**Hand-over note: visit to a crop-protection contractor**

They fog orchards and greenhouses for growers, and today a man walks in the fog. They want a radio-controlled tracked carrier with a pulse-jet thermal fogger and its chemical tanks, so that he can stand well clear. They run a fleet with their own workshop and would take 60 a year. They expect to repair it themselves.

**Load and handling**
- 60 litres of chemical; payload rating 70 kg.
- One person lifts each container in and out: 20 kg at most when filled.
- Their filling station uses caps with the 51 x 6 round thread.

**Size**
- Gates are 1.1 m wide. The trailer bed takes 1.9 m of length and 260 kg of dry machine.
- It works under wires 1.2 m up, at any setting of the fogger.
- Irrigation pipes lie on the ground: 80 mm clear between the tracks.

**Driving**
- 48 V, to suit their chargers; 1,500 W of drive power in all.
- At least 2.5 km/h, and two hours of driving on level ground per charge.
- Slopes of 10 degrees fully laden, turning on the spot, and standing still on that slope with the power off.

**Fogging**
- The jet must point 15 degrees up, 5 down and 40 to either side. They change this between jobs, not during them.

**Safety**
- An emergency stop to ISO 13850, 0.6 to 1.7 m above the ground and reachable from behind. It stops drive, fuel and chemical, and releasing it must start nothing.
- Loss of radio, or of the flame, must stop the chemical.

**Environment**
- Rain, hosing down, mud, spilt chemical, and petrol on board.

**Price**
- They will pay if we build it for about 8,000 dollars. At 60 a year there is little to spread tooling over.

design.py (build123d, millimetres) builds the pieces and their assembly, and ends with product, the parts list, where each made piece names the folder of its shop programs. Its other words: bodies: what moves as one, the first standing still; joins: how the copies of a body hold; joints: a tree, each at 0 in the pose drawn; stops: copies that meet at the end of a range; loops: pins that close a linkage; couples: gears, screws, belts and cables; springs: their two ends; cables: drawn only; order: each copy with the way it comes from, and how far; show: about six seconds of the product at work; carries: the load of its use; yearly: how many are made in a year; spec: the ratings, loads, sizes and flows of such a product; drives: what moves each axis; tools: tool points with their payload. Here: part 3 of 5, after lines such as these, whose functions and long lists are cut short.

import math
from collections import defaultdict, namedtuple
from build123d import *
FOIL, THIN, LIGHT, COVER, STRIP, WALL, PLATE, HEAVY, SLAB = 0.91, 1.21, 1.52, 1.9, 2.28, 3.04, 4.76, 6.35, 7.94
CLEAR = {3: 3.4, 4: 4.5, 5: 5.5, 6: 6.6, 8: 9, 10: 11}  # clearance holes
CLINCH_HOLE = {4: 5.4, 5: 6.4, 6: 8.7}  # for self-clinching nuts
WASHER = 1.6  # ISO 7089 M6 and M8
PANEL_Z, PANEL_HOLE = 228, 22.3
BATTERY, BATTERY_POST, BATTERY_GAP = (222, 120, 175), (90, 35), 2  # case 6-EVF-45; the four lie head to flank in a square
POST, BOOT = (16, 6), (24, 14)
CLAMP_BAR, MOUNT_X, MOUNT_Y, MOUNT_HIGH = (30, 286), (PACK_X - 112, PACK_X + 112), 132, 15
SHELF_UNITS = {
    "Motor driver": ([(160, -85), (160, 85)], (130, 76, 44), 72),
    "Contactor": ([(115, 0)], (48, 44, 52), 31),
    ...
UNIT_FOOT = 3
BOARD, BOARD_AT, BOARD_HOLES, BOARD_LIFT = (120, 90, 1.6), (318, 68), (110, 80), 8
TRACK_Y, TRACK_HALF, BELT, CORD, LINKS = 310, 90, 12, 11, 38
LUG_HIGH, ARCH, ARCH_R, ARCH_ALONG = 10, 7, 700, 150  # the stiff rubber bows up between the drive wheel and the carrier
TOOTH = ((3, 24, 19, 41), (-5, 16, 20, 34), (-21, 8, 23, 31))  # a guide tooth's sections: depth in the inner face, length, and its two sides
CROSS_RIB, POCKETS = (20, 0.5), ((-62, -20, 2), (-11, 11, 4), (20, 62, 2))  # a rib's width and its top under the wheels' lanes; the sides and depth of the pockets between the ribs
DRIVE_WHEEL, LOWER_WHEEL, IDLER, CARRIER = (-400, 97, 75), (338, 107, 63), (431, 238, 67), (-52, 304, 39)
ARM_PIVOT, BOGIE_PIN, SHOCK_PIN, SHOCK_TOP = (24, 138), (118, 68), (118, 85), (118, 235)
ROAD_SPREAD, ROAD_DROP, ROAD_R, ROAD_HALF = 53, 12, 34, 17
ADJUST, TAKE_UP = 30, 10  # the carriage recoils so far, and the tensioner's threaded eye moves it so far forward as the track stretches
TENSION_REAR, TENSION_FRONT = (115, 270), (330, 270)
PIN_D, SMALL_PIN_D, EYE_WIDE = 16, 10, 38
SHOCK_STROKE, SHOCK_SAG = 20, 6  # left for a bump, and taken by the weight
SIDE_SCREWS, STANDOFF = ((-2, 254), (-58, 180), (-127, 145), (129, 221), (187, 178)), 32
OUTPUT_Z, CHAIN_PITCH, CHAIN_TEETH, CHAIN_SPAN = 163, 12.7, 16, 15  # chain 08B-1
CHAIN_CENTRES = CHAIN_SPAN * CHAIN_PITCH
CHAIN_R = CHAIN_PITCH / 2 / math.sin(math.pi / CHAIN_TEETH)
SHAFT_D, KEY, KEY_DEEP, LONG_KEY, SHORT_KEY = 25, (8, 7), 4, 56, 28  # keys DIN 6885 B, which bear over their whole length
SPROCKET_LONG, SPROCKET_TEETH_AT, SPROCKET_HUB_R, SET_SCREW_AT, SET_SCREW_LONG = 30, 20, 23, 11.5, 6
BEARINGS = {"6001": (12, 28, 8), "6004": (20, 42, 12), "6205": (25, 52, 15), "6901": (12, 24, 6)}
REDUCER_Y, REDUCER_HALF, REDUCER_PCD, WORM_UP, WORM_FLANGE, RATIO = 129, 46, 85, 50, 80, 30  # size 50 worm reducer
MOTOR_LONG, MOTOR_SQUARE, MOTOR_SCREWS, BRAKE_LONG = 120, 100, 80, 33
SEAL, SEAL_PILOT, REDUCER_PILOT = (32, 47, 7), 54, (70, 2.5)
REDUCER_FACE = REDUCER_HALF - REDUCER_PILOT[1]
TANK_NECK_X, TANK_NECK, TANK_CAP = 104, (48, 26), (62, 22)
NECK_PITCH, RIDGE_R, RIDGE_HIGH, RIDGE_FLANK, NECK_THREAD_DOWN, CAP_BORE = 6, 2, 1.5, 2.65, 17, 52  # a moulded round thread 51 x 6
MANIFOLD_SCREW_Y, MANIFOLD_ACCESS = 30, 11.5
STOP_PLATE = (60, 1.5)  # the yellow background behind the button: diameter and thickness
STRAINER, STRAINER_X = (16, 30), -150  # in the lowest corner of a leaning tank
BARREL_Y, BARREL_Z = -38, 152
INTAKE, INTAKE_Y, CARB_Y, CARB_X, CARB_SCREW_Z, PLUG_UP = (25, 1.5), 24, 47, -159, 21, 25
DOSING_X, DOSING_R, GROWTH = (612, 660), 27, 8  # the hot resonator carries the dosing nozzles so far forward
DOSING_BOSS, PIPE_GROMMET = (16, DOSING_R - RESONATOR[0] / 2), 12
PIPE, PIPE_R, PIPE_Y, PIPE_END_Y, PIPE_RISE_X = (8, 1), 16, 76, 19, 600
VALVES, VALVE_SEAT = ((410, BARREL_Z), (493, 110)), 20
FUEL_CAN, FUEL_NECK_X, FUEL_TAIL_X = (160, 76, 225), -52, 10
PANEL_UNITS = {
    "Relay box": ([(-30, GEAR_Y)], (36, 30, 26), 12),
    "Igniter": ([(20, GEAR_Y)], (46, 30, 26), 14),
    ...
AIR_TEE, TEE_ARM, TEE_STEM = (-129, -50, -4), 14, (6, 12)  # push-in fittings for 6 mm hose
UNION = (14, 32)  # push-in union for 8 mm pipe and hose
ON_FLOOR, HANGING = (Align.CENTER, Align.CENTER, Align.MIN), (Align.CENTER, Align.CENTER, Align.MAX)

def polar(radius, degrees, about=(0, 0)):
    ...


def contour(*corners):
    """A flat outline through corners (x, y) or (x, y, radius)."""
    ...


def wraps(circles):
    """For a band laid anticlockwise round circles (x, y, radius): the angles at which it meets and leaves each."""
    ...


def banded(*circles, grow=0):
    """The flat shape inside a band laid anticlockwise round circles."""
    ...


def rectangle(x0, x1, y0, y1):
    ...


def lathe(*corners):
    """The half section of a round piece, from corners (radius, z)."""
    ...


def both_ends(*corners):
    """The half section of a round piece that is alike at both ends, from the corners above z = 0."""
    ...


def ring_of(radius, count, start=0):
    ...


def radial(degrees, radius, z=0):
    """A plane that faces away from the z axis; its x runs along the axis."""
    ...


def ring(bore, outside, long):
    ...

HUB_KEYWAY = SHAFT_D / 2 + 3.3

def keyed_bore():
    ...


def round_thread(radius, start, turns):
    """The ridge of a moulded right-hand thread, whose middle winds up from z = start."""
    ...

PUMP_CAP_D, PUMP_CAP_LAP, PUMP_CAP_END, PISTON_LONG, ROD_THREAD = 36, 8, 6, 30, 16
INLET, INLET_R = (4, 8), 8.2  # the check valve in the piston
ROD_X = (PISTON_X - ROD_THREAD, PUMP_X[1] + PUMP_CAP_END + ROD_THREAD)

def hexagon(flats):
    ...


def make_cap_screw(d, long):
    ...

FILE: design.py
def make_star_knob():
    with BuildPart() as knob:
        with BuildSketch(Plane.XY.offset(8)):
            Circle(11)
            with PolarLocations(13, 5):
                Circle(5, mode=Mode.SUBTRACT)
        extrude(amount=8)
        revolve(lathe((0, -10), (2.5, -10), (2.5, 0), (6, 0), (6, 8), (0, 8)), Axis.Z)
    return knob.part


def make_nut(d, flats, high):
    with BuildPart() as nut:
        extrude(hexagon(flats), high)
        Hole(d / 2)
    return nut.part


WELD_NUT = (14, 6.5)


def make_washer(d):
    return ring(d + 0.4, 2 * d, WASHER)


def make_clinch_nut(d):
    with BuildPart() as nut:
        body, high = {4: (7.9, 2), 5: (8.7, 2), 6: (11, 4)}[d]
        revolve(lathe((d / 2, -0.9), (CLINCH_HOLE[d] / 2, -0.9), (CLINCH_HOLE[d] / 2, 0), (body / 2, 0), (body / 2, high), (d / 2, high)), Axis.Z)
    return nut.part


def make_board_standoff():
    with BuildPart() as standoff:
        extrude(hexagon(5.5), BOARD_LIFT)
        Cylinder(1.5, 5, align=HANGING)
        with Locations((0, 0, BOARD_LIFT)):
            Hole(1.5, 6)
    return standoff.part


def make_bearing_ring(size, outer):
    bore, outside, wide = BEARINGS[size]
    race = round(bore + 0.32 * (outside - bore), 1)
    return ring(race + 0.6, outside, wide) if outer else ring(bore, race, wide)


def make_key(long):
    with BuildPart() as key:
        Box(long, *KEY, align=ON_FLOOR)
    return key.part


def make_o_ring():
    with BuildPart() as seal:
        Torus(13.25, 1.25)
    return seal.part


def make_lip_seal():
    bore, outside, wide = SEAL[0] / 2, SEAL[1] / 2, SEAL[2]
    with BuildPart() as seal:
        revolve(lathe((outside, 0), (outside, wide), (bore + 1, wide), (bore, 2.5), (bore, 1.5), (bore + 2.5, 1), (bore + 3, wide - 2), (outside - 2, wide - 2), (outside - 2, 0)), Axis.Z)
    return seal.part


def grommet_for(hole, sheet):
    """z = 0 is the sheet's outer face."""
    r = hole / 2
    with BuildPart() as grommet:
        revolve(lathe((r - 2, 2), (r + 2, 2), (r + 2, 0), (r, 0), (r, -sheet), (r + 1, -sheet), (r, -sheet - 2), (r - 2, -sheet - 2)), Axis.Z)
    return grommet.part


def make_grommet():
    return grommet_for(20, THIN)


def make_pipe_grommet():
    return grommet_for(PIPE_GROMMET, THIN)


def make_aerial_grommet():
    return grommet_for(8, WALL)


# ---- Bought: running gear

TOP_RUN = wraps((DRIVE_WHEEL, CARRIER))[0][0]  # the way that the rear top run faces
TRACK_ARCH = (*polar(DRIVE_WHEEL[2] + ARCH - ARCH_R, TOP_RUN, polar(ARCH_ALONG, TOP_RUN - 90, DRIVE_WHEEL)), ARCH_R)
TRACK_WHEELS = (DRIVE_WHEEL, (BOGIE_PIN[0] + ROAD_SPREAD, BOGIE_PIN[1] - ROAD_DROP, ROAD_R), LOWER_WHEEL, IDLER, CARRIER, TRACK_ARCH)


def track_links():
    """A plane on the inner face of the track at each link, with z outward; a link lies at the drive wheel's rearmost point."""
    runs, angles = [], wraps(TRACK_WHEELS)
    for wheel, following, (meet, leave) in zip(TRACK_WHEELS, TRACK_WHEELS[1:] + TRACK_WHEELS[:1], angles):
        runs.append((wheel, meet, True, math.radians(leave - meet) * (wheel[2] + CORD)))
        runs.append((wheel, leave, False, math.dist(polar(wheel[2], leave, wheel), polar(following[2], leave, following))))
    total, planes = sum(run[3] for run in runs), []
    for link in range(LINKS):
        left = (math.radians((180 - angles[0][0]) % 360) * (DRIVE_WHEEL[2] + CORD) + link * total / LINKS) % total
        for wheel, angle, curved, long in runs:
            if left <= long:
                angle += curved * math.degrees(left / (wheel[2] + CORD))
                point = polar(0 if curved else left, angle + 90, polar(wheel[2], angle, wheel))
                planes.append(Plane((*point, 0), x_dir=(*polar(1, angle + 90), 0), z_dir=(*polar(1, angle), 0)))
                break
            left -= long
    return planes


def tapered(*sections):
    """A block through rectangles (z, length, width, y of the middle)."""
    with BuildPart() as block:
        for z, long, wide, middle in sections:
            with BuildSketch(Plane.XY.offset(z)):
                with Locations((0, middle)):
                    Rectangle(long, wide)
        loft(ruled=True)
    return block.part

def make_track():
    """Each link has a lug outside, and inside a cored cross rib that carries two guide teeth. The wheels run on unbroken lanes between the pockets."""
    root, tip, (rib, sunk), reach = BELT - 3, BELT + LUG_HIGH + 1, CROSS_RIB, 2 * POCKETS[-1][1] + 2
    with BuildPart() as link:
        add(tapered((root, 22, 2 * TRACK_HALF - 2, 0), (tip, 9, 140, 0)))
        add(tapered((root, 36, 42, 0), (tip, 26, 34, 0)))
        add(tapered((sunk, rib, reach, 0), (BELT / 2, rib + 6, reach, 0)))
        for side in (-1, 1):
            add(tapered(*[(z, long, outer - inner, side * (inner + outer) / 2) for z, long, inner, outer in TOOTH]))
    with BuildPart() as track:
        with BuildSketch():
            add(banded(*TRACK_WHEELS, grow=BELT))
            add(banded(*TRACK_WHEELS), mode=Mode.SUBTRACT)
        extrude(amount=TRACK_HALF, both=True)
        for near, far, deep in POCKETS:
            extrude(Pos(0, 0, near) * banded(*TRACK_WHEELS, grow=deep), far - near, mode=Mode.SUBTRACT)
        with Locations(*track_links()):
            add(link.part)
        extrude(banded(*TRACK_WHEELS, grow=BELT + LUG_HIGH), TRACK_HALF + 1, both=True, mode=Mode.INTERSECT)
    return track.part


def make_chain():
    ends = ((0, 0, CHAIN_R), (CHAIN_CENTRES, 0, CHAIN_R))
    rollers = [polar(CHAIN_R, start + 360 * k / CHAIN_TEETH, end) for end, start in zip(ends, (90, -90)) for k in range(CHAIN_TEETH // 2 + 1)]
    rollers += [(k * CHAIN_PITCH, side * CHAIN_R) for k in range(1, CHAIN_SPAN) for side in (-1, 1)]
    with BuildPart() as chain:
        for z in (-7.2, 3.9):
            with BuildSketch(Plane.XY.offset(z)):
                add(banded(*ends, grow=5.9))
                add(banded(*ends, grow=-5.9), mode=Mode.SUBTRACT)
            extrude(amount=3.3)
        with Locations(*rollers):
            Cylinder(4.25, 8)
    return chain.part


def make_chain_sprocket():
    """z = 0 lies on the bearing's inner ring, or on the end washer."""
    with BuildPart() as sprocket:
        with BuildSketch(Plane.XY.offset(SPROCKET_TEETH_AT - 3.6)):
            Circle(CHAIN_R + 3.5)
            with PolarLocations(CHAIN_R + 5, CHAIN_TEETH):
                SlotCenterToCenter(10, 8.6, mode=Mode.SUBTRACT)
        extrude(amount=7.2)
        revolve(lathe((0, 0), (16.75, 0), (16.75, 7), (SPROCKET_HUB_R, 7), (SPROCKET_HUB_R, SPROCKET_LONG), (0, SPROCKET_LONG)), Axis.Z)
        extrude(keyed_bore(), SPROCKET_LONG, mode=Mode.SUBTRACT)
        with Locations(radial(0, SPROCKET_HUB_R, SET_SCREW_AT)):
            Hole(3, SPROCKET_HUB_R - SHAFT_D / 2)
    return sprocket.part


# A coil shock lies along z from its rod's eye, as fitted: length between eyes, travel left inward and outward, the spring's two seats and their radius, its turns, wire and mean diameter, bore of the rod's eye
CoilUnit = namedtuple("CoilUnit", "long stroke spare seat collar rim turns wire coil bore")
SHOCK = CoilUnit(math.dist(SHOCK_PIN, SHOCK_TOP), SHOCK_STROKE, SHOCK_SAG, 34, 126, 22, 8, 6.5, 35, SMALL_PIN_D)
# The tensioner stands on its own stop until the track pulls with more than the drive's peak; its threaded eye sets the track's tension.
TENSIONER = CoilUnit(math.dist(TENSION_REAR, TENSION_FRONT), ADJUST, 0, 23, 159, 25, 8.5, 9, 46, PIN_D)
SPRING_PILOT = ((TENSIONER.coil - TENSIONER.wire) / 2 - 0.5, 3)  # radius and height of the steps that centre the tensioner's spring


def shock_eye(bore, z):
    with BuildPart() as eye:
        with BuildSketch(Plane.XZ):
            with Locations((0, z)):
                Circle(0.8 * bore)
                Circle(bore / 2, mode=Mode.SUBTRACT)
        extrude(amount=EYE_WIDE / 2, both=True)
    return eye.part


def make_shock_rod(unit):
    seat, bore, piston = unit.seat, unit.bore, unit.seat + unit.stroke + 8 + unit.spare
    with BuildPart() as rod:
        revolve(lathe((0, bore / 2 + 0.5), (5, bore / 2 + 0.5), (5, seat - 4), (unit.rim - 2, seat - 4), (unit.rim, seat), (5, seat), (5, piston), (9, piston), (9, piston + 8), (0, piston + 8)), Axis.Z)
        add(shock_eye(bore, 0))
        if unit is TENSIONER:
            extrude(Pos(0, 0, seat - 4) * hexagon(16), -5)  # the eye's lock nut
            with BuildSketch(Plane.XY.offset(seat)):
                Circle(SPRING_PILOT[0])
                Circle(14, mode=Mode.SUBTRACT)  # the body's mouth enters it at full recoil
            extrude(amount=SPRING_PILOT[1])
    return rod.part


def make_shock_body(unit):
    mouth, collar, top = unit.seat + unit.stroke, unit.collar, unit.long - PIN_D / 2 - 1
    floor = mouth + unit.stroke + unit.spare + 17
    with BuildPart() as body:
        revolve(lathe((5.05, mouth), (13, mouth), (13, collar), (unit.rim, collar), (unit.rim, collar + 6), (14, collar + 6), (14, top - 6), (7, top), (0, top),
                      (0, floor), (9.05, floor), (9.05, mouth + 8), (5.05, mouth + 8)), Axis.Z)
        add(shock_eye(PIN_D, unit.long))
        if unit is TENSIONER:
            with Locations((0, 0, collar)):
                Cylinder(*SPRING_PILOT, align=HANGING)
    return body.part


def make_shock_spring(unit):
    high = unit.collar - unit.seat - unit.wire
    with BuildPart() as spring:
        with BuildLine():
            coil = Helix(high / unit.turns, high, unit.coil / 2, center=(0, 0, unit.seat + unit.wire / 2))
        with BuildSketch(Plane(coil @ 0, z_dir=coil % 0)):
            Circle(unit.wire / 2)
        sweep(is_frenet=True)
    return spring.part


def motor_screws():
    return [(a * MOTOR_SCREWS / 2, b * MOTOR_SCREWS / 2) for a in (-1, 1) for b in (-1, 1)]


def make_reducer_case():
    """About the output's axis (z)."""
    worm = Plane((0, WORM_UP, 0), x_dir=(0, 1, 0), z_dir=(1, 0, 0))
    with BuildPart() as case:
        extrude(contour(*[(*corner, 12) for corner in rectangle(-60, 60, -58, 84)]), REDUCER_HALF - 4, both=True)
        Cylinder(51, 2 * REDUCER_FACE)
        Cylinder(REDUCER_PILOT[0] / 2, 2 * REDUCER_HALF)
        with Locations(worm):
            Cylinder(32, WORM_FLANGE, align=ON_FLOOR)
        with BuildSketch(worm.offset(WORM_FLANGE)):
            RectangleRounded(MOTOR_SQUARE, MOTOR_SQUARE, 8)
            with Locations(*motor_screws()):
                Circle(3, mode=Mode.SUBTRACT)
        extrude(amount=-12)
        revolve(both_ends((0, REDUCER_HALF), (20.05, REDUCER_HALF), (20.05, 12.1), (42, 12.1)), Axis.Z, mode=Mode.SUBTRACT)
        with Locations(worm.offset(-50)):
            Cylinder(11.1, WORM_FLANGE + 50, align=ON_FLOOR, mode=Mode.SUBTRACT)
        with Locations(*[Plane((*at, side * REDUCER_FACE), z_dir=(0, 0, side)) for at in ring_of(REDUCER_PCD / 2, 4, 45) for side in (-1, 1)]):
            Hole(4, 18)
    return case.part


def make_worm_wheel():
    with BuildPart() as wheel:
        Cylinder(20, 2 * REDUCER_HALF)
        Cylinder(WORM_UP - 11.5, 24)
        extrude(keyed_bore(), REDUCER_HALF, both=True, mode=Mode.SUBTRACT)
    return wheel.part


def motor_shaft(play=0):
    with BuildSketch() as shaft:
        Circle(7 + play)
        Rectangle(9 + play, 5 + 2 * play, align=(Align.MIN, Align.CENTER))
    return shaft.sketch


def make_worm():
    """z = 0 is the motor's flange."""
    with BuildPart() as worm:
        Cylinder(11, WORM_FLANGE + 49.9, align=HANGING)
        extrude(motor_shaft(0.01), -32, mode=Mode.SUBTRACT)
    return worm.part


def make_motor():
    """Case, stator and Hall sensors"""
    with BuildPart() as motor:
        with BuildSketch():
            RectangleRounded(MOTOR_SQUARE, MOTOR_SQUARE, 8)
            with Locations(*motor_screws()):
                Circle(CLEAR[6] / 2, mode=Mode.SUBTRACT)
        extrude(amount=10)
        Cylinder(47, MOTOR_LONG, align=ON_FLOOR)
        with Locations((47, 0, 85)):
            Box(24, 36, 40)  # terminal box
        revolve(lathe((0, 0), (10.05, 0), (10.05, 14), (25.5, 14), (25.5, MOTOR_LONG - 14), (7.55, MOTOR_LONG - 14), (7.55, MOTOR_LONG), (0, MOTOR_LONG)), Axis.Z, mode=Mode.SUBTRACT)
    return motor.part


def make_motor_rotor():
    with BuildPart() as rotor:
        revolve(lathe((0, 0), (10, 0), (10, 14.1), (25, 14.1), (25, MOTOR_LONG - 14.1), (7.5, MOTOR_LONG - 14.1), (7.5, MOTOR_LONG + 2), (32, MOTOR_LONG + 2),
                      (32, MOTOR_LONG + 8), (0, MOTOR_LONG + 8)), Axis.Z)
        extrude(motor_shaft(), -30)
    return rotor.part


def make_motor_brake():
    with BuildPart() as brake:
        revolve(lathe((33, 0), (42, 0), (42, BRAKE_LONG - 2), (40, BRAKE_LONG), (0, BRAKE_LONG), (0, 8.3), (33, 8.3)), Axis.Z)
    return brake.part


# ---- Bought: electrics

def make_battery():
    with BuildPart() as battery:
        Box(*BATTERY, align=ON_FLOOR)
        chamfer(battery.edges(), 3)
        with Locations(*[(end * BATTERY_POST[0], BATTERY_POST[1], BATTERY[2]) for end in (-1, 1)]):
            Cylinder(POST[0] / 2, POST[1], align=ON_FLOOR)
    return battery.part


def make_terminal_boot():
    """Stretched over a post, with its lug and bolt."""
    bore = POST[0] / 2 - 0.3
    with BuildPart() as boot:
        revolve(lathe((bore, 0), (BOOT[0] / 2, 0), (BOOT[0] / 2, BOOT[1], 4), (0, BOOT[1]), (0, BOOT[1] - 2), (bore, BOOT[1] - 2)), Axis.Z)
    return boot.part


def make_rubber_mount():
    with BuildPart() as mount:
        revolve(lathe((0, -7), (2.5, -7), (2.5, 0), (10, 0), (10, MOUNT_HIGH), (2.5, MOUNT_HIGH), (2.5, MOUNT_HIGH - 6.5), (0, MOUNT_HIGH - 6.5)), Axis.Z)
    return mount.part


def make_shelf_unit(name):
    _, (long, wide, high), reach = SHELF_UNITS[name]
    with BuildPart() as unit:
        with BuildSketch():
            RectangleRounded(2 * reach + 12, wide, 3)
            with Locations((-reach, 0), (reach, 0)):
                Circle(CLEAR[4] / 2, mode=Mode.SUBTRACT)
        extrude(amount=UNIT_FOOT)
        with BuildSketch():
            RectangleRounded(long, wide, 3)
        extrude(amount=high)
        if wide > 70:
            with Locations((0, 0, high)):
                with GridLocations(1, 9, 1, 7):
                    Box(long, 5, 16, mode=Mode.SUBTRACT)  # cooling fins
    return unit.part


def make_panel_unit(name):
    _, size, reach = PANEL_UNITS[name]
    with BuildPart() as unit:
        with BuildSketch():
            RectangleRounded(*size[:2], 5)
        extrude(amount=size[2])
        with Locations((-reach, 0), (reach, 0)):
            Hole(2, 10)
    return unit.part


def make_stop_button():
    with BuildPart() as button:
        revolve(lathe((0, -48), (10, -48), (10, -14), (11, -14), (11, 0), (15, 0), (15, 10), (9, 10), (9, 18), (20, 18), (20, 30, 8), (0, 30)), Axis.Z)
    return button.part


def make_button_plate():
    """The stop button's yellow background, clamped under its collar"""
    return ring(PANEL_HOLE, *STOP_PLATE)


def make_charge_socket():
    with BuildPart() as socket:
        revolve(lathe((0, -28), (9, -28), (9, -14), (11, -14), (11, 0), (15, 0), (15, 3), (12, 3), (12, 14), (0, 14)), Axis.Z)
    return socket.part


def make_isolator():
    """z = 0 lies on the inside of the wall."""
    with BuildPart() as isolator:
        revolve(lathe((0, -38), (24, -38), (24, 0), (11, 0), (11, 14), (5, 14), (5, 18), (0, 18)), Axis.Z)
        with Locations((0, 0, 17)):
            Box(20, 6, 14, align=ON_FLOOR)
    return isolator.part


def make_aerial():
    with BuildPart() as aerial:
        revolve(lathe((0, -11), (3, -11), (3, 0), (9, 0), (9, 8), (4, 22), (1, 24), (1, 80), (2.5, 81), (2.5, 96), (1, 97), (1, 260), (0, 260)), Axis.Z)
    return aerial.part


def make_gland():
    with BuildPart() as gland:
        revolve(lathe((8, -10), (12.5, -10), (12.5, 0), (14.5, 0), (14.5, 20), (11, 26), (8, 26)), Axis.Z)
        extrude(hexagon(30), 6)
        Cylinder(8, 60, mode=Mode.SUBTRACT)
    return gland.part


def make_breather():
    """Lets the batteries' gas out of the hull"""
    with BuildPart() as breather:
        revolve(lathe((0, -10), (6, -10), (6, 0), (8.5, 0), (8.5, 7, 2), (0, 7)), Axis.Z)
    return breather.part


def make_start_button():
    with BuildPart() as button:
        revolve(lathe((0, -18), (5, -18), (5, -8), (6, -8), (6, 0), (7.5, 0), (7.5, 3), (4, 3), (4, 9), (7, 9), (7, 21, 3), (0, 21)), Axis.Z)
    return button.part


# ---- Bought: tanks' fittings and the fogger's carburettors, valves and plug

CAP_PORTS, CAP_TAIL = 8, 14


def screw_cap(outside, high, thread, ports=()):
    """z = 0 lies on the neck's rim."""
    with BuildPart() as cap:
        with BuildSketch(Plane.XY.offset(3 - high)):
            Circle(outside / 2)
            with PolarLocations(outside / 2 + 11, 6):
                Circle(12.5, mode=Mode.SUBTRACT)
        extrude(amount=high)
        Cylinder(thread / 2, high, align=HANGING, mode=Mode.SUBTRACT)
        for y in ports:
            with Locations((0, y, 3)):
                Cylinder(3.5, 8, align=ON_FLOOR)
            with Locations((0, y, 0)):
                Cylinder(3.5, CAP_TAIL, align=HANGING)  # tails for the suction hose and the air
                Hole(2.5)
    return cap.part


def tank_cap(ports):
    """Screwed home: its ridge bears under the neck's."""
    ridge = round_thread(CAP_BORE / 2 - RIDGE_HIGH + RIDGE_R, NECK_PITCH - RIDGE_FLANK - NECK_THREAD_DOWN, 1.5)
    with BuildPart() as cap:
        add(screw_cap(*TANK_CAP, CAP_BORE, ports))
        add(ridge)
    return cap.part


def make_filler_cap():
    return tank_cap(())


def make_hose_cap():
    return tank_cap((-CAP_PORTS, CAP_PORTS))


def make_strainer():
    """Its weight keeps the suction hose on the tank's floor"""
    r, long = STRAINER[0] / 2, STRAINER[1]
    with BuildPart() as strainer:
        revolve(lathe((0, 0), (r, 0, 2), (r, long - 8, 2), (2.5, long - 8), (2.5, long), (0, long)), Axis.Z)
    return strainer.part


def make_cord_grip():
    with BuildPart() as grip:
        revolve(lathe((0, -8), (6, -8), (6, 0), (7, 0), (7, 14), (5, 18), (0, 18)), Axis.Z)
        extrude(hexagon(15), 4)
        Hole(2.5)
    return grip.part


MANIFOLD = (110, 30, 24)
RELIEF_PORT = Plane((0, -MANIFOLD[1] / 2, MANIFOLD[2] / 2), z_dir=(0, -1, 0))


def make_manifold():
    """Two galleries, for air and for chemical; z = 0 lies on the hoop."""
    with BuildPart() as manifold:
        Box(*MANIFOLD, align=ON_FLOOR)
        chamfer(manifold.edges(), 2)
        with Locations((-MANIFOLD_SCREW_Y, 0), (MANIFOLD_SCREW_Y, 0)):
            Cylinder(3, 14, align=ON_FLOOR, mode=Mode.SUBTRACT)
        with Locations(RELIEF_PORT):
            Hole(5, 10)
    return manifold.part


def port_valve(flats, body, long, tail):
    """Screws into an M10 x 1 port, whose face is z = 0."""
    with BuildPart() as valve:
        revolve(lathe((0, -8), (5, -8), (5, 0), (body / 2, 0), (body / 2, long), (2, long), (2, long + tail), (0, long + tail)), Axis.Z)
        extrude(hexagon(flats), 7)
    return valve.part


def make_relief_valve():
    """Vents the air gallery."""
    return port_valve(14, 13, 22, 6)


SENSE_TAIL, AIR_TAIL = Plane((-14, 0, 12), z_dir=(-1, 0, 0)), Plane((-16, 0, 31), z_dir=(-1, 0, 0))


def make_check_valve():
    """Lets the chamber's pressure peaks into the tanks. Its thin tail lies ahead of the seat, and feeds the pressure switch"""
    with BuildPart() as valve:
        add(port_valve(14, 11, 38, 1))
        with Locations(SENSE_TAIL):
            Cylinder(2, 12, align=HANGING)
        with Locations(AIR_TAIL):
            Cylinder(2.5, 14, align=HANGING)
    return valve.part


def make_inlet_valve():
    return ring(2, *INLET)


FUEL_TAIL = Plane((FUEL_TAIL_X, -FUEL_CAN[1] / 2 - 12, FUEL_CAN[2] - 8), z_dir=(0, -1, 0))


def make_fuel_can():
    """It breathes through its cap and is never under pressure: the carburettors draw the petrol."""
    with BuildPart() as can:
        Box(*FUEL_CAN, align=ON_FLOOR)
        fillet(can.edges(), 13)
        with Locations((FUEL_NECK_X, 0, FUEL_CAN[2] - 5)):
            Cylinder(19, 26, align=ON_FLOOR)
        with Locations(FUEL_TAIL):
            Cylinder(2.5, 18, align=HANGING)  # the dip tube's hose tail
        with BuildPart(mode=Mode.SUBTRACT) as room:
            with Locations((0, 0, 2)):
                Box(*[size - 4 for size in FUEL_CAN], align=ON_FLOOR)
            fillet(room.edges(), 11)
            with Locations((FUEL_NECK_X, 0, FUEL_CAN[2] - 8)):
                Cylinder(17, 30, align=ON_FLOOR)
    return can.part


def make_fuel_cap():
    return screw_cap(48, 22, 38)


CARB_MIDDLE, CARB_BACK, CARB_TOP = -31, -62, 86
CARB_CHEST, CARB_BLOCK, CARB_SPINDLE_Z, CARB_LEVER_X = (11, 27), (56, 80), 68, -18
CARB_AIR_X, CARB_PETROL_X, CARB_TAIL_Z = -13.5, -4, -38


def make_carburettor():
    """About its outlet, which faces +x: bowl, petal valve chest, ribbed cone and throttle block. Starting air blows across its jet and sprays petrol into the chamber."""
    upright, (low, high), (foot, top) = Axis((CARB_MIDDLE, 0, 0), (0, 0, 1)), CARB_CHEST, CARB_BLOCK
    with BuildPart() as carburettor:
        with BuildSketch(Plane.YZ):
            RectangleRounded(30, 2 * CARB_SCREW_Z + 16, 7)
        extrude(amount=-10)
        with Locations(Plane.YZ):
            Cylinder(12, -CARB_MIDDLE, align=HANGING)
        revolve(Pos(CARB_MIDDLE, 0, 0) * lathe((0, -32), (13, -32, 11), (13, -4), (20, 1, 12), (27, low), (25, high), (16, foot - 3), (0, foot - 3)), upright)
        # The bowl's rimmed pad on each side, and its rib to the flange
        with BuildSketch(Plane.XZ):
            add(contour((CARB_MIDDLE - 14, 2), (CARB_MIDDLE - 14, -34, 13), (CARB_MIDDLE + 14, -34, 13), (CARB_MIDDLE + 14, 2)))
        extrude(amount=21, both=True)
        for side in (-1, 1):
            with BuildSketch(Plane.XZ.offset(side * 21)):
                add(contour((CARB_MIDDLE - 10, -2), (CARB_MIDDLE - 10, -30, 9), (CARB_MIDDLE + 10, -30, 9), (CARB_MIDDLE + 10, -2)))
            extrude(amount=-side * 1.5, mode=Mode.SUBTRACT)
        with Locations((-13, 0, -14)):
            Box(12, 36, 9)
        # The chest: two flanges, a gasket and four screws
        for z, thick, side in ((low, 7, 62), (low + 7, 2, 59), (low + 9, high - low - 9, 62)):
            with BuildSketch(Plane.XY.offset(z)):
                with Locations((CARB_MIDDLE, 0)):
                    RectangleRounded(side, side, 7)
            extrude(amount=thick)
        with Locations((CARB_MIDDLE, 0, high)):
            with GridLocations(48, 48, 2, 2):
                add(make_cap_screw(4, 8))
        for turn in (0, 90):
            with BuildSketch(Plane((CARB_MIDDLE, 0, 0), x_dir=(*polar(1, turn), 0), z_dir=(*polar(1, turn - 90), 0))):
                add(contour((-28, high), (28, high), (19, foot - 3), (-19, foot - 3)))
            extrude(amount=3, both=True)  # the cone's ribs
        # The throttle block on its foot, with the spindle's barrel, a diaphragm cover and a mixture screw on each side, and the neck
        with Locations((CARB_MIDDLE - 3, 0, foot - 3)):
            Box(40, 42, 3, align=ON_FLOOR)
            Box(30, 28, top - foot + 3, align=ON_FLOOR)
        with Locations(Plane((CARB_LEVER_X, 0, CARB_SPINDLE_Z), z_dir=(-1, 0, 0))):
            Cylinder(10, 38, align=ON_FLOOR)
        with Locations((CARB_MIDDLE + 3, 0, (foot + top) / 2)):
            Box(12, 36, top - foot - 4)
        with Locations(Plane((CARB_MIDDLE - 11, 0, CARB_SPINDLE_Z - 4), z_dir=(0, 1, 0))):
            Cylinder(4, 42)
        with Locations((CARB_MIDDLE - 3, 0, top)):
            Cylinder(13, CARB_TOP - top, align=ON_FLOOR)
        with Locations(*[(x, 0, CARB_TAIL_Z) for x in (CARB_AIR_X, CARB_PETROL_X)]):
            Cylinder(2.5, -CARB_TAIL_Z, align=ON_FLOOR)  # hose tails
        with BuildLine() as feed:
            FilletPolyline((CARB_MIDDLE - 12, -10, 74), (CARB_MIDDLE - 27, -24, 74), (CARB_MIDDLE - 27, -28, 42), (CARB_MIDDLE - 1, -29, 34), radius=8)
        with BuildSketch(Plane(feed.line @ 0, z_dir=feed.line % 0)):
            Circle(2.5)
        sweep(path=feed.line)  # the pipe to the jet
        with Locations(Plane((CARB_MIDDLE, -18, 34), z_dir=(0, -1, 0))):
            Cylinder(4.5, 16, align=ON_FLOOR)  # its banjo
        with Locations(Plane.YZ):
            Hole(10, -CARB_MIDDLE)
            with Locations((0, -CARB_SCREW_Z), (0, CARB_SCREW_Z)):
                Hole(2.5, 10)
    return carburettor.part


def make_throttle_lever():
    """On the spindle's front end, with its return spring and its stop screw; z runs forward and x up."""
    with BuildPart() as lever:
        for z in (0, 10):
            with BuildSketch(Plane.XY.offset(z)):
                add(banded((0, 0, 11), (9, -17, 5), (9, 17, 5)))
            extrude(amount=3)
        Cylinder(9, 10, align=ON_FLOOR)
        Cylinder(4, 15, align=ON_FLOOR)
        with Locations((9, 17), (9, -17)):
            Cylinder(3, 13, align=ON_FLOOR)
    return lever.part


def make_air_cap():
    """The filter's bowl and its crowned lid, hinged at the front and latched at the back."""
    with BuildPart() as cap:
        for z, size in ((0, (50, 42)), (14, (68, 56))):
            with BuildSketch(Plane.XY.offset(z)):
                RectangleRounded(*size, 8)
        loft(ruled=True)
        with BuildSketch(Plane.XY.offset(14)):
            RectangleRounded(73, 60, 8)
        extrude(amount=4)
        with BuildPart() as lid:
            with BuildSketch(Plane.XY.offset(18)):
                RectangleRounded(68, 56, 8)
            extrude(amount=16, taper=8)
            with Locations(Plane((0, 0, 32 - 110), z_dir=(0, 1, 0))):
                Cylinder(110, 70, mode=Mode.INTERSECT)
        with BuildSketch(Plane.XZ):
            add(contour((30, 7, 2), (40, 7, 2), (40, 19, 3), (30, 19)))  # hinge
            add(contour((-40, 16, 1), (-30, 9), (-30, 22), (-37, 22, 1)))  # latch
        extrude(amount=16, both=True)
    return cap.part


def make_linkage_cover():
    """At the carburettor's back; z runs rearward."""
    with BuildPart() as cover:
        with BuildSketch():
            add(banded((-24, 0, 12), (68, 0, 16)))
            with Locations((26, 0)):
                Circle(24)
        extrude(amount=17)
        chamfer(cover.faces().sort_by(Axis.Z)[-1].edges(), 2)
        with Locations((CARB_SPINDLE_Z, 0, 17), (-24, 0, 17)):
            Cylinder(4, 2, align=ON_FLOOR)  # its screws
    return cover.part


PLUG_REACH = 12.7


def make_spark_plug():
    with BuildPart() as plug:
        revolve(lathe((0, -PLUG_REACH), (5, -PLUG_REACH), (5, 0), (7, 0), (7, 12), (5, 14), (5, 24), (7, 24), (7, 47), (0, 47)), Axis.Z)
        extrude(Pos(0, 0, 3) * hexagon(16), 7)
    return plug.part


def make_dosing_nozzle():
    """A 1.2 mm jet with a compression union for the pipe."""
    seat = PIPE_END_Y - BARREL_Y - DOSING_R
    with BuildPart() as nozzle:
        revolve(lathe((0, -9), (4, -9), (4, 0), (5.5, 0), (5.5, seat + 10), (0, seat + 10)), Axis.Z)
        extrude(Pos(0, 0, 20) * hexagon(12), 6)
        extrude(Pos(0, 0, seat) * hexagon(14), 10)
        revolve(lathe((0, -9), (0.6, -9), (0.6, -6), (2.5, -5), (2.5, seat), (PIPE[0] / 2, seat), (PIPE[0] / 2, seat + 10), (0, seat + 10)), Axis.Z, mode=Mode.SUBTRACT)
    return nozzle.part


LEVER_STOPS = ((9, -6.95), (-6.95, 9))


def make_ball_valve():
    """Its bore lies along x, its stem along z."""
    with BuildPart() as valve:
        with Locations(Plane.YZ):
            Cylinder(6, 2 * VALVE_SEAT)
            Cylinder(9, 24)
        for end in (-1, 1):
            extrude(Plane.YZ.offset(end * (VALVE_SEAT + 3)) * hexagon(14), 5, both=True)
        Cylinder(6.5, 14, align=ON_FLOOR)
        with Locations(Plane.YZ):
            Hole(3)
        with Locations(*[Plane((end * (VALVE_SEAT + 8), 0, 0), z_dir=(end, 0, 0)) for end in (-1, 1)]):
            Hole(PIPE[0] / 2, 8)
        revolve(lathe((0, -6.05), (5.05, -6.05), (5.05, 6.05), (3.05, 6.05), (3.05, 14), (0, 14)), Axis.Z, mode=Mode.SUBTRACT)
        with BuildSketch(Plane.XY.offset(10)):
            add(banded(*[(*at, 2.5) for at in LEVER_STOPS]))
            Circle(7)
            Circle(3.05, mode=Mode.SUBTRACT)
        extrude(amount=2.5)
        with Locations(*[(*at, 12.5) for at in LEVER_STOPS]):
            Cylinder(2, 4.5, align=ON_FLOOR)
    return valve.part


def make_valve_lever():
    """Plug, stem and lever, shut: the lever and the plug's bore lie along y."""
    with BuildPart() as lever:
        revolve(lathe((0, -6), (5, -6), (5, 6), (3, 6), (3, 14.1), (5, 14.1), (5, 21), (0, 21)), Axis.Z)
        with BuildSketch(Plane.XY.offset(14.1)):
            add(contour((-4.9, -5, 4), (4.9, -5, 4), (4.9, 40), (6.5, 58, 20), (2.5, 72, 2), (-2.5, 72, 2), (-6.5, 58, 20), (-4.9, 40)))
        extrude(amount=4)
        with Locations(Plane.XZ):
            Cylinder(3, 12, mode=Mode.SUBTRACT)
    return lever.part


ELBOW_OUTLET = Plane((-24, 0, 19), x_dir=(0, 0, 1), z_dir=(-1, 0, 0))


def make_pump_elbow():
    """A push-in elbow with a check valve; its outlet faces -x."""
    with BuildPart() as elbow:
        revolve(lathe((0, -6), (5, -6), (5, 0), (6.5, 0), (6.5, 26), (0, 26)), Axis.Z)
        extrude(hexagon(14), 6)
        with Locations(ELBOW_OUTLET):
            Cylinder(6.4, -ELBOW_OUTLET.origin.X, align=HANGING)
            Hole(TEE_STEM[0] / 2, TEE_STEM[1])
    return elbow.part


def make_air_tee(stem=False):
    """Its run lies along z and its branch along x. With a stem it plugs into the pump's elbow."""
    with BuildPart() as tee:
        Cylinder(5.5, 2 * TEE_ARM)
        with Locations(Plane.YZ):
            Cylinder(5.4, TEE_ARM, align=ON_FLOOR)
        if stem:
            Cylinder(TEE_STEM[0] / 2, TEE_ARM + 2 * TEE_STEM[1], align=HANGING)
    return tee.part


def make_pipe_union():
    """z = 0 is the end of the feed pipe, which its collet bites"""
    with BuildPart() as union:
        revolve(both_ends((UNION[0] / 2, UNION[1] / 2), (PIPE[0] / 2 - 0.045, UNION[1] / 2)), Axis.Z)
    return union.part


# ---- The list of pieces

STEEL, BAR, SHAFT_STEEL, STAINLESS = "mild steel S235", "free-cutting steel 11SMnPb30", "steel C45", "stainless steel 304"
ALUMINIUM, SHEET_ALUMINIUM, BRONZE, ACETAL = "aluminium 6061-T6", "aluminium 5052-H32", "phosphor bronze", "acetal (POM)"
BLACK, ZINC, BRIGHT, POLISHED, BLUE = "black paint", "zinc steel", "stainless steel", "chrome", "#1447d0 plastic"
MADE = {
    (STEEL, BLACK): (
        "Belly", "Hull side left", "Hull side right", "Ridge rail", "Shoulder rail", "Battery tray", "Nose cover", "Front deck", "Mid deck", "Tail cover", "Aerial bracket",
        "Bogie plate", "Chain guard", "Chain guard plate", "Chain guard end",
        "Basket floor", "Basket side", "Basket divider", "Basket ledge", "Tank stop", "Stop post", "Hoop post", "Hoop", "Basket bracket left", "Basket bracket right",
        "Bridge", "Bridge leg left", "Bridge leg right", "Yoke", "Cradle", "Tilt boss", "Strap"),
    ("structural steel S355", BLACK): ("Wall rib", "Swing arm"),
    (BAR, ZINC): ("Battery pillar", "Carriage pin", "Road axle", "Idler axle", "Carrier axle", "Tie boss"),
    (BAR, BLACK): ("Frame post", "Tie pin"),
    (SHAFT_STEEL, ZINC): ("Drive axle", "Output shaft"),
    ("stainless steel 303", BRIGHT): ("Pivot pin", "Seal sleeve", "Road spacer"),
    ("stainless steel 420", BRIGHT): ("Bogie pin",),
    (STEEL, ZINC): ("End washer",),
    (ALUMINIUM, BLACK): (
        "Frame plate", "Carriage plate", "Side plate", "Chain cover", "Drive disc", "Post sleeve", "Cover spacer", "Idler tube", "Carrier tube", "Idler disc", "Lower disc", "Carrier disc",
        "Road wheel", "Hub cap", "Inner arm", "Outer arm", "Drive hub", "Guide bar"),
    (ALUMINIUM, "aluminium"): ("Seal housing", "Battery clamp", "Pump head", "Pump guide"),
    (SHEET_ALUMINIUM, "aluminium"): ("Shelf",),
    (SHEET_ALUMINIUM, BLACK): ("Gear shelf",),
    (BRONZE, "bronze"): ("Swing hub", "Bogie bush", "Guide bush", "King pin", "Tilt bush"),
    (ACETAL, "black plastic"): ("Eye spacer", "Short eye spacer", "Arm spacer", "Turn disc", "Pump piston", "Pump grip"),
    ("foam", "black rubber"): ("Chin gasket", "Nose gasket", "Front gasket", "Mid gasket", "Tail gasket", "Clamp pad", "Cradle bed"),
    ("HDPE", "white plastic"): ("Tank",),
    (STAINLESS, POLISHED): (
        "Trough", "Jacket guard", "Hood", "Front plate", "Barrel guard", "Guard ring", "Saddle", "Base tray", "Panel", "Side shield", "Cage back", "Cage front"),
    (STAINLESS, BRIGHT): (
        "Shroud", "Shroud flange", "Shroud cap", "Shroud post", "Nozzle tube", "Chamber head", "Head boss", "Chamber", "Chamber cone", "Resonator", "Spider", "Dosing boss",
        "Intake tube", "Carburettor flange", "Upper feed pipe", "Lower feed pipe", "Upper dosing pipe", "Lower dosing pipe", "Strap sleeve",
        "Pump barrel", "Pump rod", "Pump lug", "Pump bracket"),
    ("FR4", "green plastic"): ("Control board",),
}
PIECES = {name: {"folder": name.lower().replace(" ", "_"), "material": material, "finish": finish} for (material, finish), names in MADE.items() for name in names}
COARSE = {3: 0.5, 4: 0.7, 5: 0.8, 6: 1, 8: 1.25, 10: 1.5}


def thread(d, mouth, deep, male=False, pitch=None, way=(0, 0, -1)):
    return {"male": male, "d": d, "pitch": pitch or COARSE[d], "from": list(mouth), "to": list(Vector(mouth) + Vector(way) * deep)}


def buy(name, sold_as, finish=None, material=None, grams=None, threads=None):
    words = {"bought": sold_as, "finish": finish, "material": material, "grams": grams, "threads": threads}
    PIECES[name] = {word: value for word, value in words.items() if value}
    return name


UP, DOWN, FORE, AFT = (0, 0, 1), (0, 0, -1), (1, 0, 0), (-1, 0, 0)
PIECES["Pump rod"]["threads"] = [thread(8, (0, 0, 0), ROD_THREAD + 3, True, way=UP), thread(8, (0, 0, ROD_X[1] - ROD_X[0]), ROD_THREAD + 3, True)]
PIECES["Pump piston"]["threads"] = [thread(8, (0, 0, 0), ROD_THREAD + 3)]
PIECES["Pump grip"]["threads"] = [thread(8, (0, 0, 0), ROD_THREAD + 3, way=UP)]

for size in BEARINGS:
    for race in ("Inner", "Outer"):
        buy(f"{race} ring {size}", f"BEARING {size}")
for d in CLINCH_HOLE:
    buy(f"Clinch nut M{d}", f"CLINCH M{d}")
buy("Lock nut M6", "ISO7040 M6")
buy("Thin nut M10", "ISO4035 M10")
buy("Set screw", f"ISO4026 M6x{SET_SCREW_LONG}")
buy("Weld nut M8", "hexagon weld nut DIN 929 M8", BLACK, "steel", None, [thread(8, (0, 0, WELD_NUT[1]), WELD_NUT[1])])
for d in (6, 8):
    buy(f"Washer M{d}", f"ISO7089 M{d}", BRIGHT)
buy("Piston ring", "ORING 24x2.5")
PANEL_NUTS = {12: (15, 3, 1), 22: (27, 5, 1), 25: (30, 5, 1.5)}  # across flats, height, pitch
for d, (flats, high, pitch) in PANEL_NUTS.items():
    buy(f"Panel nut M{d}", f"panel nut M{d} x {pitch}", "nickel", "brass", None, [thread(d, (0, 0, high), high, pitch=pitch)])
buy("Star knob", "star knob 22 mm with stud M5 x 10", "black plastic", "steel", 7, [thread(5, (0, 0, 0), 10, True)])
buy("Side standoff", f"hexagon standoff M8 x {STANDOFF}, tapped through", "blackened steel", "steel", None, [thread(8, (0, 0, STANDOFF), STANDOFF)])
buy("Board standoff", f"male-female hexagon standoff M3 x {BOARD_LIFT}", "blackened steel", "steel", None, [thread(3, (0, 0, 0), 5, True), thread(3, (0, 0, BOARD_LIFT), 6)])
for name, long in (("Long key", LONG_KEY), ("Short key", SHORT_KEY)):
    buy(name, f"parallel key DIN 6885 B 8 x 7 x {long}", "steel", "steel")
buy("Lip seal", "radial lip seal 32 x 47 x 7", "black rubber", "rubber NBR", 8)
buy("Grommet", "grommet for a 20 mm hole", "#d2553c rubber", "silicone", 2)
buy("Pipe grommet", "grommet for a 12 mm hole", "black rubber", "rubber FKM", 1)
buy("Aerial grommet", "grommet for an 8 mm hole", "black rubber", "rubber EPDM", 1)
buy("Track", "rubber track 180 x 60 x 38, with cored cross ribs", "#343436 rubber", "rubber NR", 9000)
buy("Chain", "roller chain 08B-1, 46 links", "steel", "steel", 400)
buy("Chain sprocket", "sprocket 08B-1, 16 teeth, C45, bore 25 with keyway and M6", "steel", "steel", 420, [thread(6, (SPROCKET_HUB_R, 0, SET_SCREW_AT), SPROCKET_HUB_R - HUB_KEYWAY, way=AFT)])
for unit, sold_as in (("Shock", "coil shock absorber 156 x 26, 53 N/mm, spring 102 free, preload 210 N"),
                      ("Tensioner", "coil shock absorber 215 x 30 with threaded eye, 81 N/mm, spring 166 free, preload 2430 N")):
    buy(f"{unit} body", sold_as, "aluminium", "aluminium", 180)
    buy(f"{unit} rod", sold_as, "chrome", "steel", 110)
    buy(f"{unit} spring", sold_as, BLACK, "spring steel")
REDUCER = "worm gearbox size 50, 30:1, hollow output 25"
buy("Reducer case", REDUCER, "aluminium", "aluminium", 2200,
    [thread(8, (*at, end * REDUCER_FACE), 18, way=(0, 0, -end)) for at in ring_of(REDUCER_PCD / 2, 4, 45) for end in (-1, 1)]
    + [thread(6, (WORM_FLANGE, WORM_UP + y, z), 12, way=AFT) for y, z in motor_screws()])
buy("Worm", REDUCER, "steel", "steel", 400)
buy("Worm wheel", REDUCER, "bronze", "bronze", 900)
MOTOR = "brushless motor 48 V 750 W 3000 rpm 2.4 N m with Hall sensors and spring-applied brake 12 V 4 N m"
buy("Motor", MOTOR, BLACK, "aluminium", 2600)
buy("Motor rotor", MOTOR, "steel", "steel", 1000)
buy("Motor brake", MOTOR, ZINC, "steel", 800)
buy("Battery", "sealed lead-acid battery 12 V 45 Ah, 6-EVF-45", "dark grey plastic", "ABS", 12600)
buy("Terminal boot", "insulating boot for a battery post", "red rubber", "rubber EPDM", 5)
buy("Breather", "membrane vent plug M12 x 1", "black plastic", "PA6", 3, [thread(12, (0, 0, 0), 10, True, 1)])
buy("Rubber mount", "rubber mount 20 x 15, M5 male-female", "black rubber", "rubber NR", 15, [thread(5, (0, 0, 0), 7, True), thread(5, (0, 0, MOUNT_HIGH), 6.5)])
buy("Motor driver", "brushless motor driver 48 V 30 A, 45 A peak", "aluminium", "aluminium", 480)
buy("Contactor", "contactor 48 V 100 A, coil 12 V", "black plastic", "PA6", 330)
buy("Main fuse", "fuse holder with 80 A fuse, 58 V", "black plastic", "PA6", 70)
buy("Branch fuse", "blade fuse holder with 10 A fuse, 58 V", "black plastic", "PA6", 15)
buy("Converter", "DC converter 48 V to 12 V 10 A, current-limited", "aluminium", "aluminium", 280)
buy("Receiver", "radio receiver 2.4 GHz 5 V, 8 channels, fail-safe", "black plastic", "ABS", 20)
buy("Stop button", "latching emergency stop switch 22 mm, 10 A, sealed to IP67 front and back", "red plastic", "PA6", 60, [thread(22, (0, 0, 0), 14, True, 1)])
buy("Button plate", "yellow background plate 60 mm for a 22 mm emergency stop switch", "#f4c20d plastic", "ABS", 4)
buy("Charge socket", "charging socket 22 mm, 60 V 10 A, with cap", "black plastic", "PA6", 35, [thread(22, (0, 0, 0), 14, True, 1)])
buy("Isolator", "battery isolator switch 48 V 100 A", "red plastic", "PA6", 130, [thread(22, (0, 0, 14), 14, True, 1)])
buy("Aerial", "whip aerial 2.4 GHz", "black plastic", "steel", 30, [thread(6, (0, 0, 0), 11, True)])
buy("Gland", "cable gland M25 x 1.5 with multi-hole insert", "black plastic", "PA6", 20, [thread(25, (0, 0, 0), 10, True, 1.5)])
for name, sold_as in (("Filler cap", "screw cap 51 x 6 with seal"), ("Hose cap", "screw cap 51 x 6 with seal and two through hose tails in a loose insert")):
    buy(name, sold_as, "#2090e8 plastic", "HDPE")
buy("Strainer", "suction strainer with sinker and hose tail", BRIGHT, "stainless steel", 30)
buy("Cord grip", "cable gland M12 x 1", "nickel", "brass", 12, [thread(12, (0, 0, 0), 8, True, 1)])
buy("Manifold", "twin manifold, 2 x 6 ports M10 x 1", BLACK, "aluminium", 170,
    [*[thread(6, (side * MANIFOLD_SCREW_Y, 0, 0), 14, way=UP) for side in (-1, 1)], thread(10, tuple(RELIEF_PORT.origin), 10, pitch=1, way=(0, 1, 0))])
buy("Relief valve", "relief valve 0.35 bar, M10 x 1, with pull knob", "brass", "brass", 25, [thread(10, (0, 0, 0), 8, True, 1)])
buy("Check valve", "check valve M10 x 1 for hot gas, with hose tail and gauge tail", BRIGHT, "stainless steel", 30, [thread(10, (0, 0, 0), 8, True, 1)])
buy("Inlet valve", "cartridge check valve 4 x 8, barbed", "brass", "brass")
buy("Fuel can", "petrol can 2.5 L with dip tube", "white plastic", "HDPE", 260, [thread(38, (FUEL_NECK_X, 0, FUEL_CAN[2] + 21), 20, True, 3)])
buy("Fuel cap", "vented petrol cap 38 mm with seal", "black plastic", "HDPE", 20, [thread(38, (0, 0, 0), 19, pitch=3)])
CARBURETTOR = "pulse-jet diaphragm carburettor with petal valve and starting-air jet behind a check valve"
buy("Carburettor", CARBURETTOR, "aluminium", "aluminium", 340, [thread(5, (0, 0, end * CARB_SCREW_Z), 10, way=AFT) for end in (-1, 1)])
buy("Air cap", CARBURETTOR, BLUE, "PP", 30)

buy("Linkage cover", CARBURETTOR, BLUE, "PP", 20)
buy("Throttle lever", CARBURETTOR, "blackened steel", "stainless steel", 20)
buy("Spark plug", "spark plug M10 x 1 with cap", "black plastic", "steel", 35, [thread(10, (0, 0, 0), PLUG_REACH, True, 1)])
buy("Dosing nozzle", "dosing nozzle 1.2 mm, M8, with 8 mm compression union", "brass", "brass", 30, [thread(8, (0, 0, 0), 9, True)])
buy("Ball valve", "ball valve with 8 mm compression unions", "brass", "brass", 70)
buy("Valve lever", "ball valve with 8 mm compression unions", BLUE, "steel", 20)
buy("Start button", "push button switch 12 mm, 12 V 3 A", "red plastic", "PA6", 10, [thread(12, (0, 0, 0), 8, True, 1)])
buy("Air tee", "push-in tee for 6 mm hose", "#2f8fe0 plastic", "POM", 8)
buy("Pump tee", "push-in tee for 6 mm hose, with plug-in stem", "#2f8fe0 plastic", "POM", 8)
buy("Pipe union", "push-in union for 8 mm pipe and hose, FKM seals", "black plastic", "POM", 8)
buy("Pump elbow", "push-in elbow M10 x 1 with check valve", "black plastic", "brass", 18, [thread(10, (0, 0, 0), 6, True, 1)])
for name, sold_as, grams in (("Compressor", "diaphragm air pump 12 V 12 W, 15 L/min, with check valve", 160),
                             ("Solenoid valve", "solenoid valve 12 V 6 W, normally shut, FKM seals, one inlet and two outlets", 150),
                             ("Pressure switch", "pressure switch with snubber, closes above 30 mbar, 12 V 2 A", 40),
                             ("Igniter", "ignition coil 12 V 10 W", 90), ("Relay box", "twin relay 12 V 5 A with terminals and self-resetting 4 A fuse", 25)):
    buy(name, sold_as, "black plastic", "PA6", grams, [thread(4, (end * PANEL_UNITS[name][2], 0, 0), 10, way=UP) for end in (-1, 1)])

# ---- Where each copy sits, and the order in which it goes there

FRAME = "frame"
PLACES, BODIES = defaultdict(list), defaultdict(list, {FRAME: []})
JOINS, JOINTS, STOPS, LOOPS, COUPLES, SPRINGS, DRIVES = [], [], [], [], [], [], []
SCREWS = {"Button screw": "ISO7380", "Cap screw": "ISO4762", "Hex bolt": "ISO4017"}


def turned(frame, way):
    return [round(part, 6) for part in (frame * Pos(way)).position - frame.position]


class Group:
    """Pieces that are built up together. Places and ways count in the group's frame."""

    def __init__(self, name, body=FRAME, frame=Location()):
        self.name, self.body, self.frame, self.steps = name, body, frame, []

    def copy(self, name, at, body=None):
        PLACES[name].append(self.frame * at)
        BODIES[body or self.body].append(f"{name}-{len(PLACES[name])}")
        return BODIES[body or self.body][-1]

    def step(self, copies, *moves, **words):
        if len(moves) > 1:
            words["path"] = [turned(self.frame, move) for move in moves]
        elif moves:
            words.update({"from": turned(self.frame, Vector(moves[0]).normalized()), "travel": round(Vector(moves[0]).length, 1)})
        self.steps.append({"put": copies, **words})

    def put(self, name, at, *moves, body=None, **words):
        """One copy. The moves lead from its place outward; a number is a move along its own z."""
        copy = self.copy(name, at, body)
        self.step([copy], *[turned(at, (0, 0, move)) if isinstance(move, (int, float)) else move for move in moves], **words)
        return copy

    def put_all(self, name, places, travel, body=None):
        """Copies that each come along their own z."""
        copies, ways = [self.copy(name, at, body) for at in places], defaultdict(list)
        for copy, at in zip(copies, places):
            ways[tuple(turned(at, (0, 0, travel)))].append(copy)
        for way, together in ways.items():
            self.step(together, way)
        return copies

    def screw(self, d, long, places, kind="Button screw", body=None, then=()):
        """Set with thread locker, unless a lock nut or a hand sets it. then: the further way out, where a screw sits deep among other things."""
        name = f"{kind} M{d}x{long}"
        if kind in SCREWS:
            buy(name, f"{SCREWS[kind]} M{d}x{long}", BRIGHT)
        else:
            buy(name, f"flanged button head screw ISO 7380-2 M{d} x {long}", BRIGHT, "stainless steel", None, [thread(d, (0, 0, 0), long, True)])
        return [self.put(name, at, long + 1, *then, body=body) for at in places] if then else self.put_all(name, places, long + 5, body)

    def clinch(self, sheet, d, places):
        """Nuts pressed into a sheet; their places lie on its face and point away from it."""
        join("press", sheet, *self.put_all(f"Clinch nut M{d}", places, 8))

    def unit(self, parts, *moves):
        """The parts (name, place, body) of something that is bought as one."""
        copies = [self.copy(*part) for part in parts]
        self.step(copies, *moves)
        return copies

    def bearing(self, size, at, inner_body=None, outer_body=None):
        return self.unit([(f"Inner ring {size}", at, inner_body), (f"Outer ring {size}", at, outer_body)], turned(at, (0, 0, 60)))

    def fit(self, group, *moves):
        self.steps.append({"group": group.name, "steps": group.steps})
        self.step([f"@{group.name}"], *moves)


def join(kind, first, *others):
    JOINS.extend([other, first, kind] for other in others)


def joint(name, kind, on, moves, at, axis, **words):
    JOINTS.append({"name": name, "type": kind, "on": on, "moves": moves, "at": list(at), "axis": list(axis), **words})
    return name


def across(point, y, way=-1, turn=0):
    """A place at (x, z) and y. Its z lies along way * y, and its x is turned upward by so many degrees."""
    dx, dz = polar(1, turn)
    return Location(Plane((point[0], y, point[1]), x_dir=(dx, 0, dz), z_dir=(0, way, 0)))


def lengthwise(x, y=BARREL_Y, z=BARREL_Z, way=1):
    """A place whose z lies along way * x, and whose x points up."""
    return Location(Plane((x, y, z), x_dir=UP, z_dir=(way, 0, 0)))


FLIP = Rot(180, 0, 0)
SIDES = {"left": 1, "right": -1}
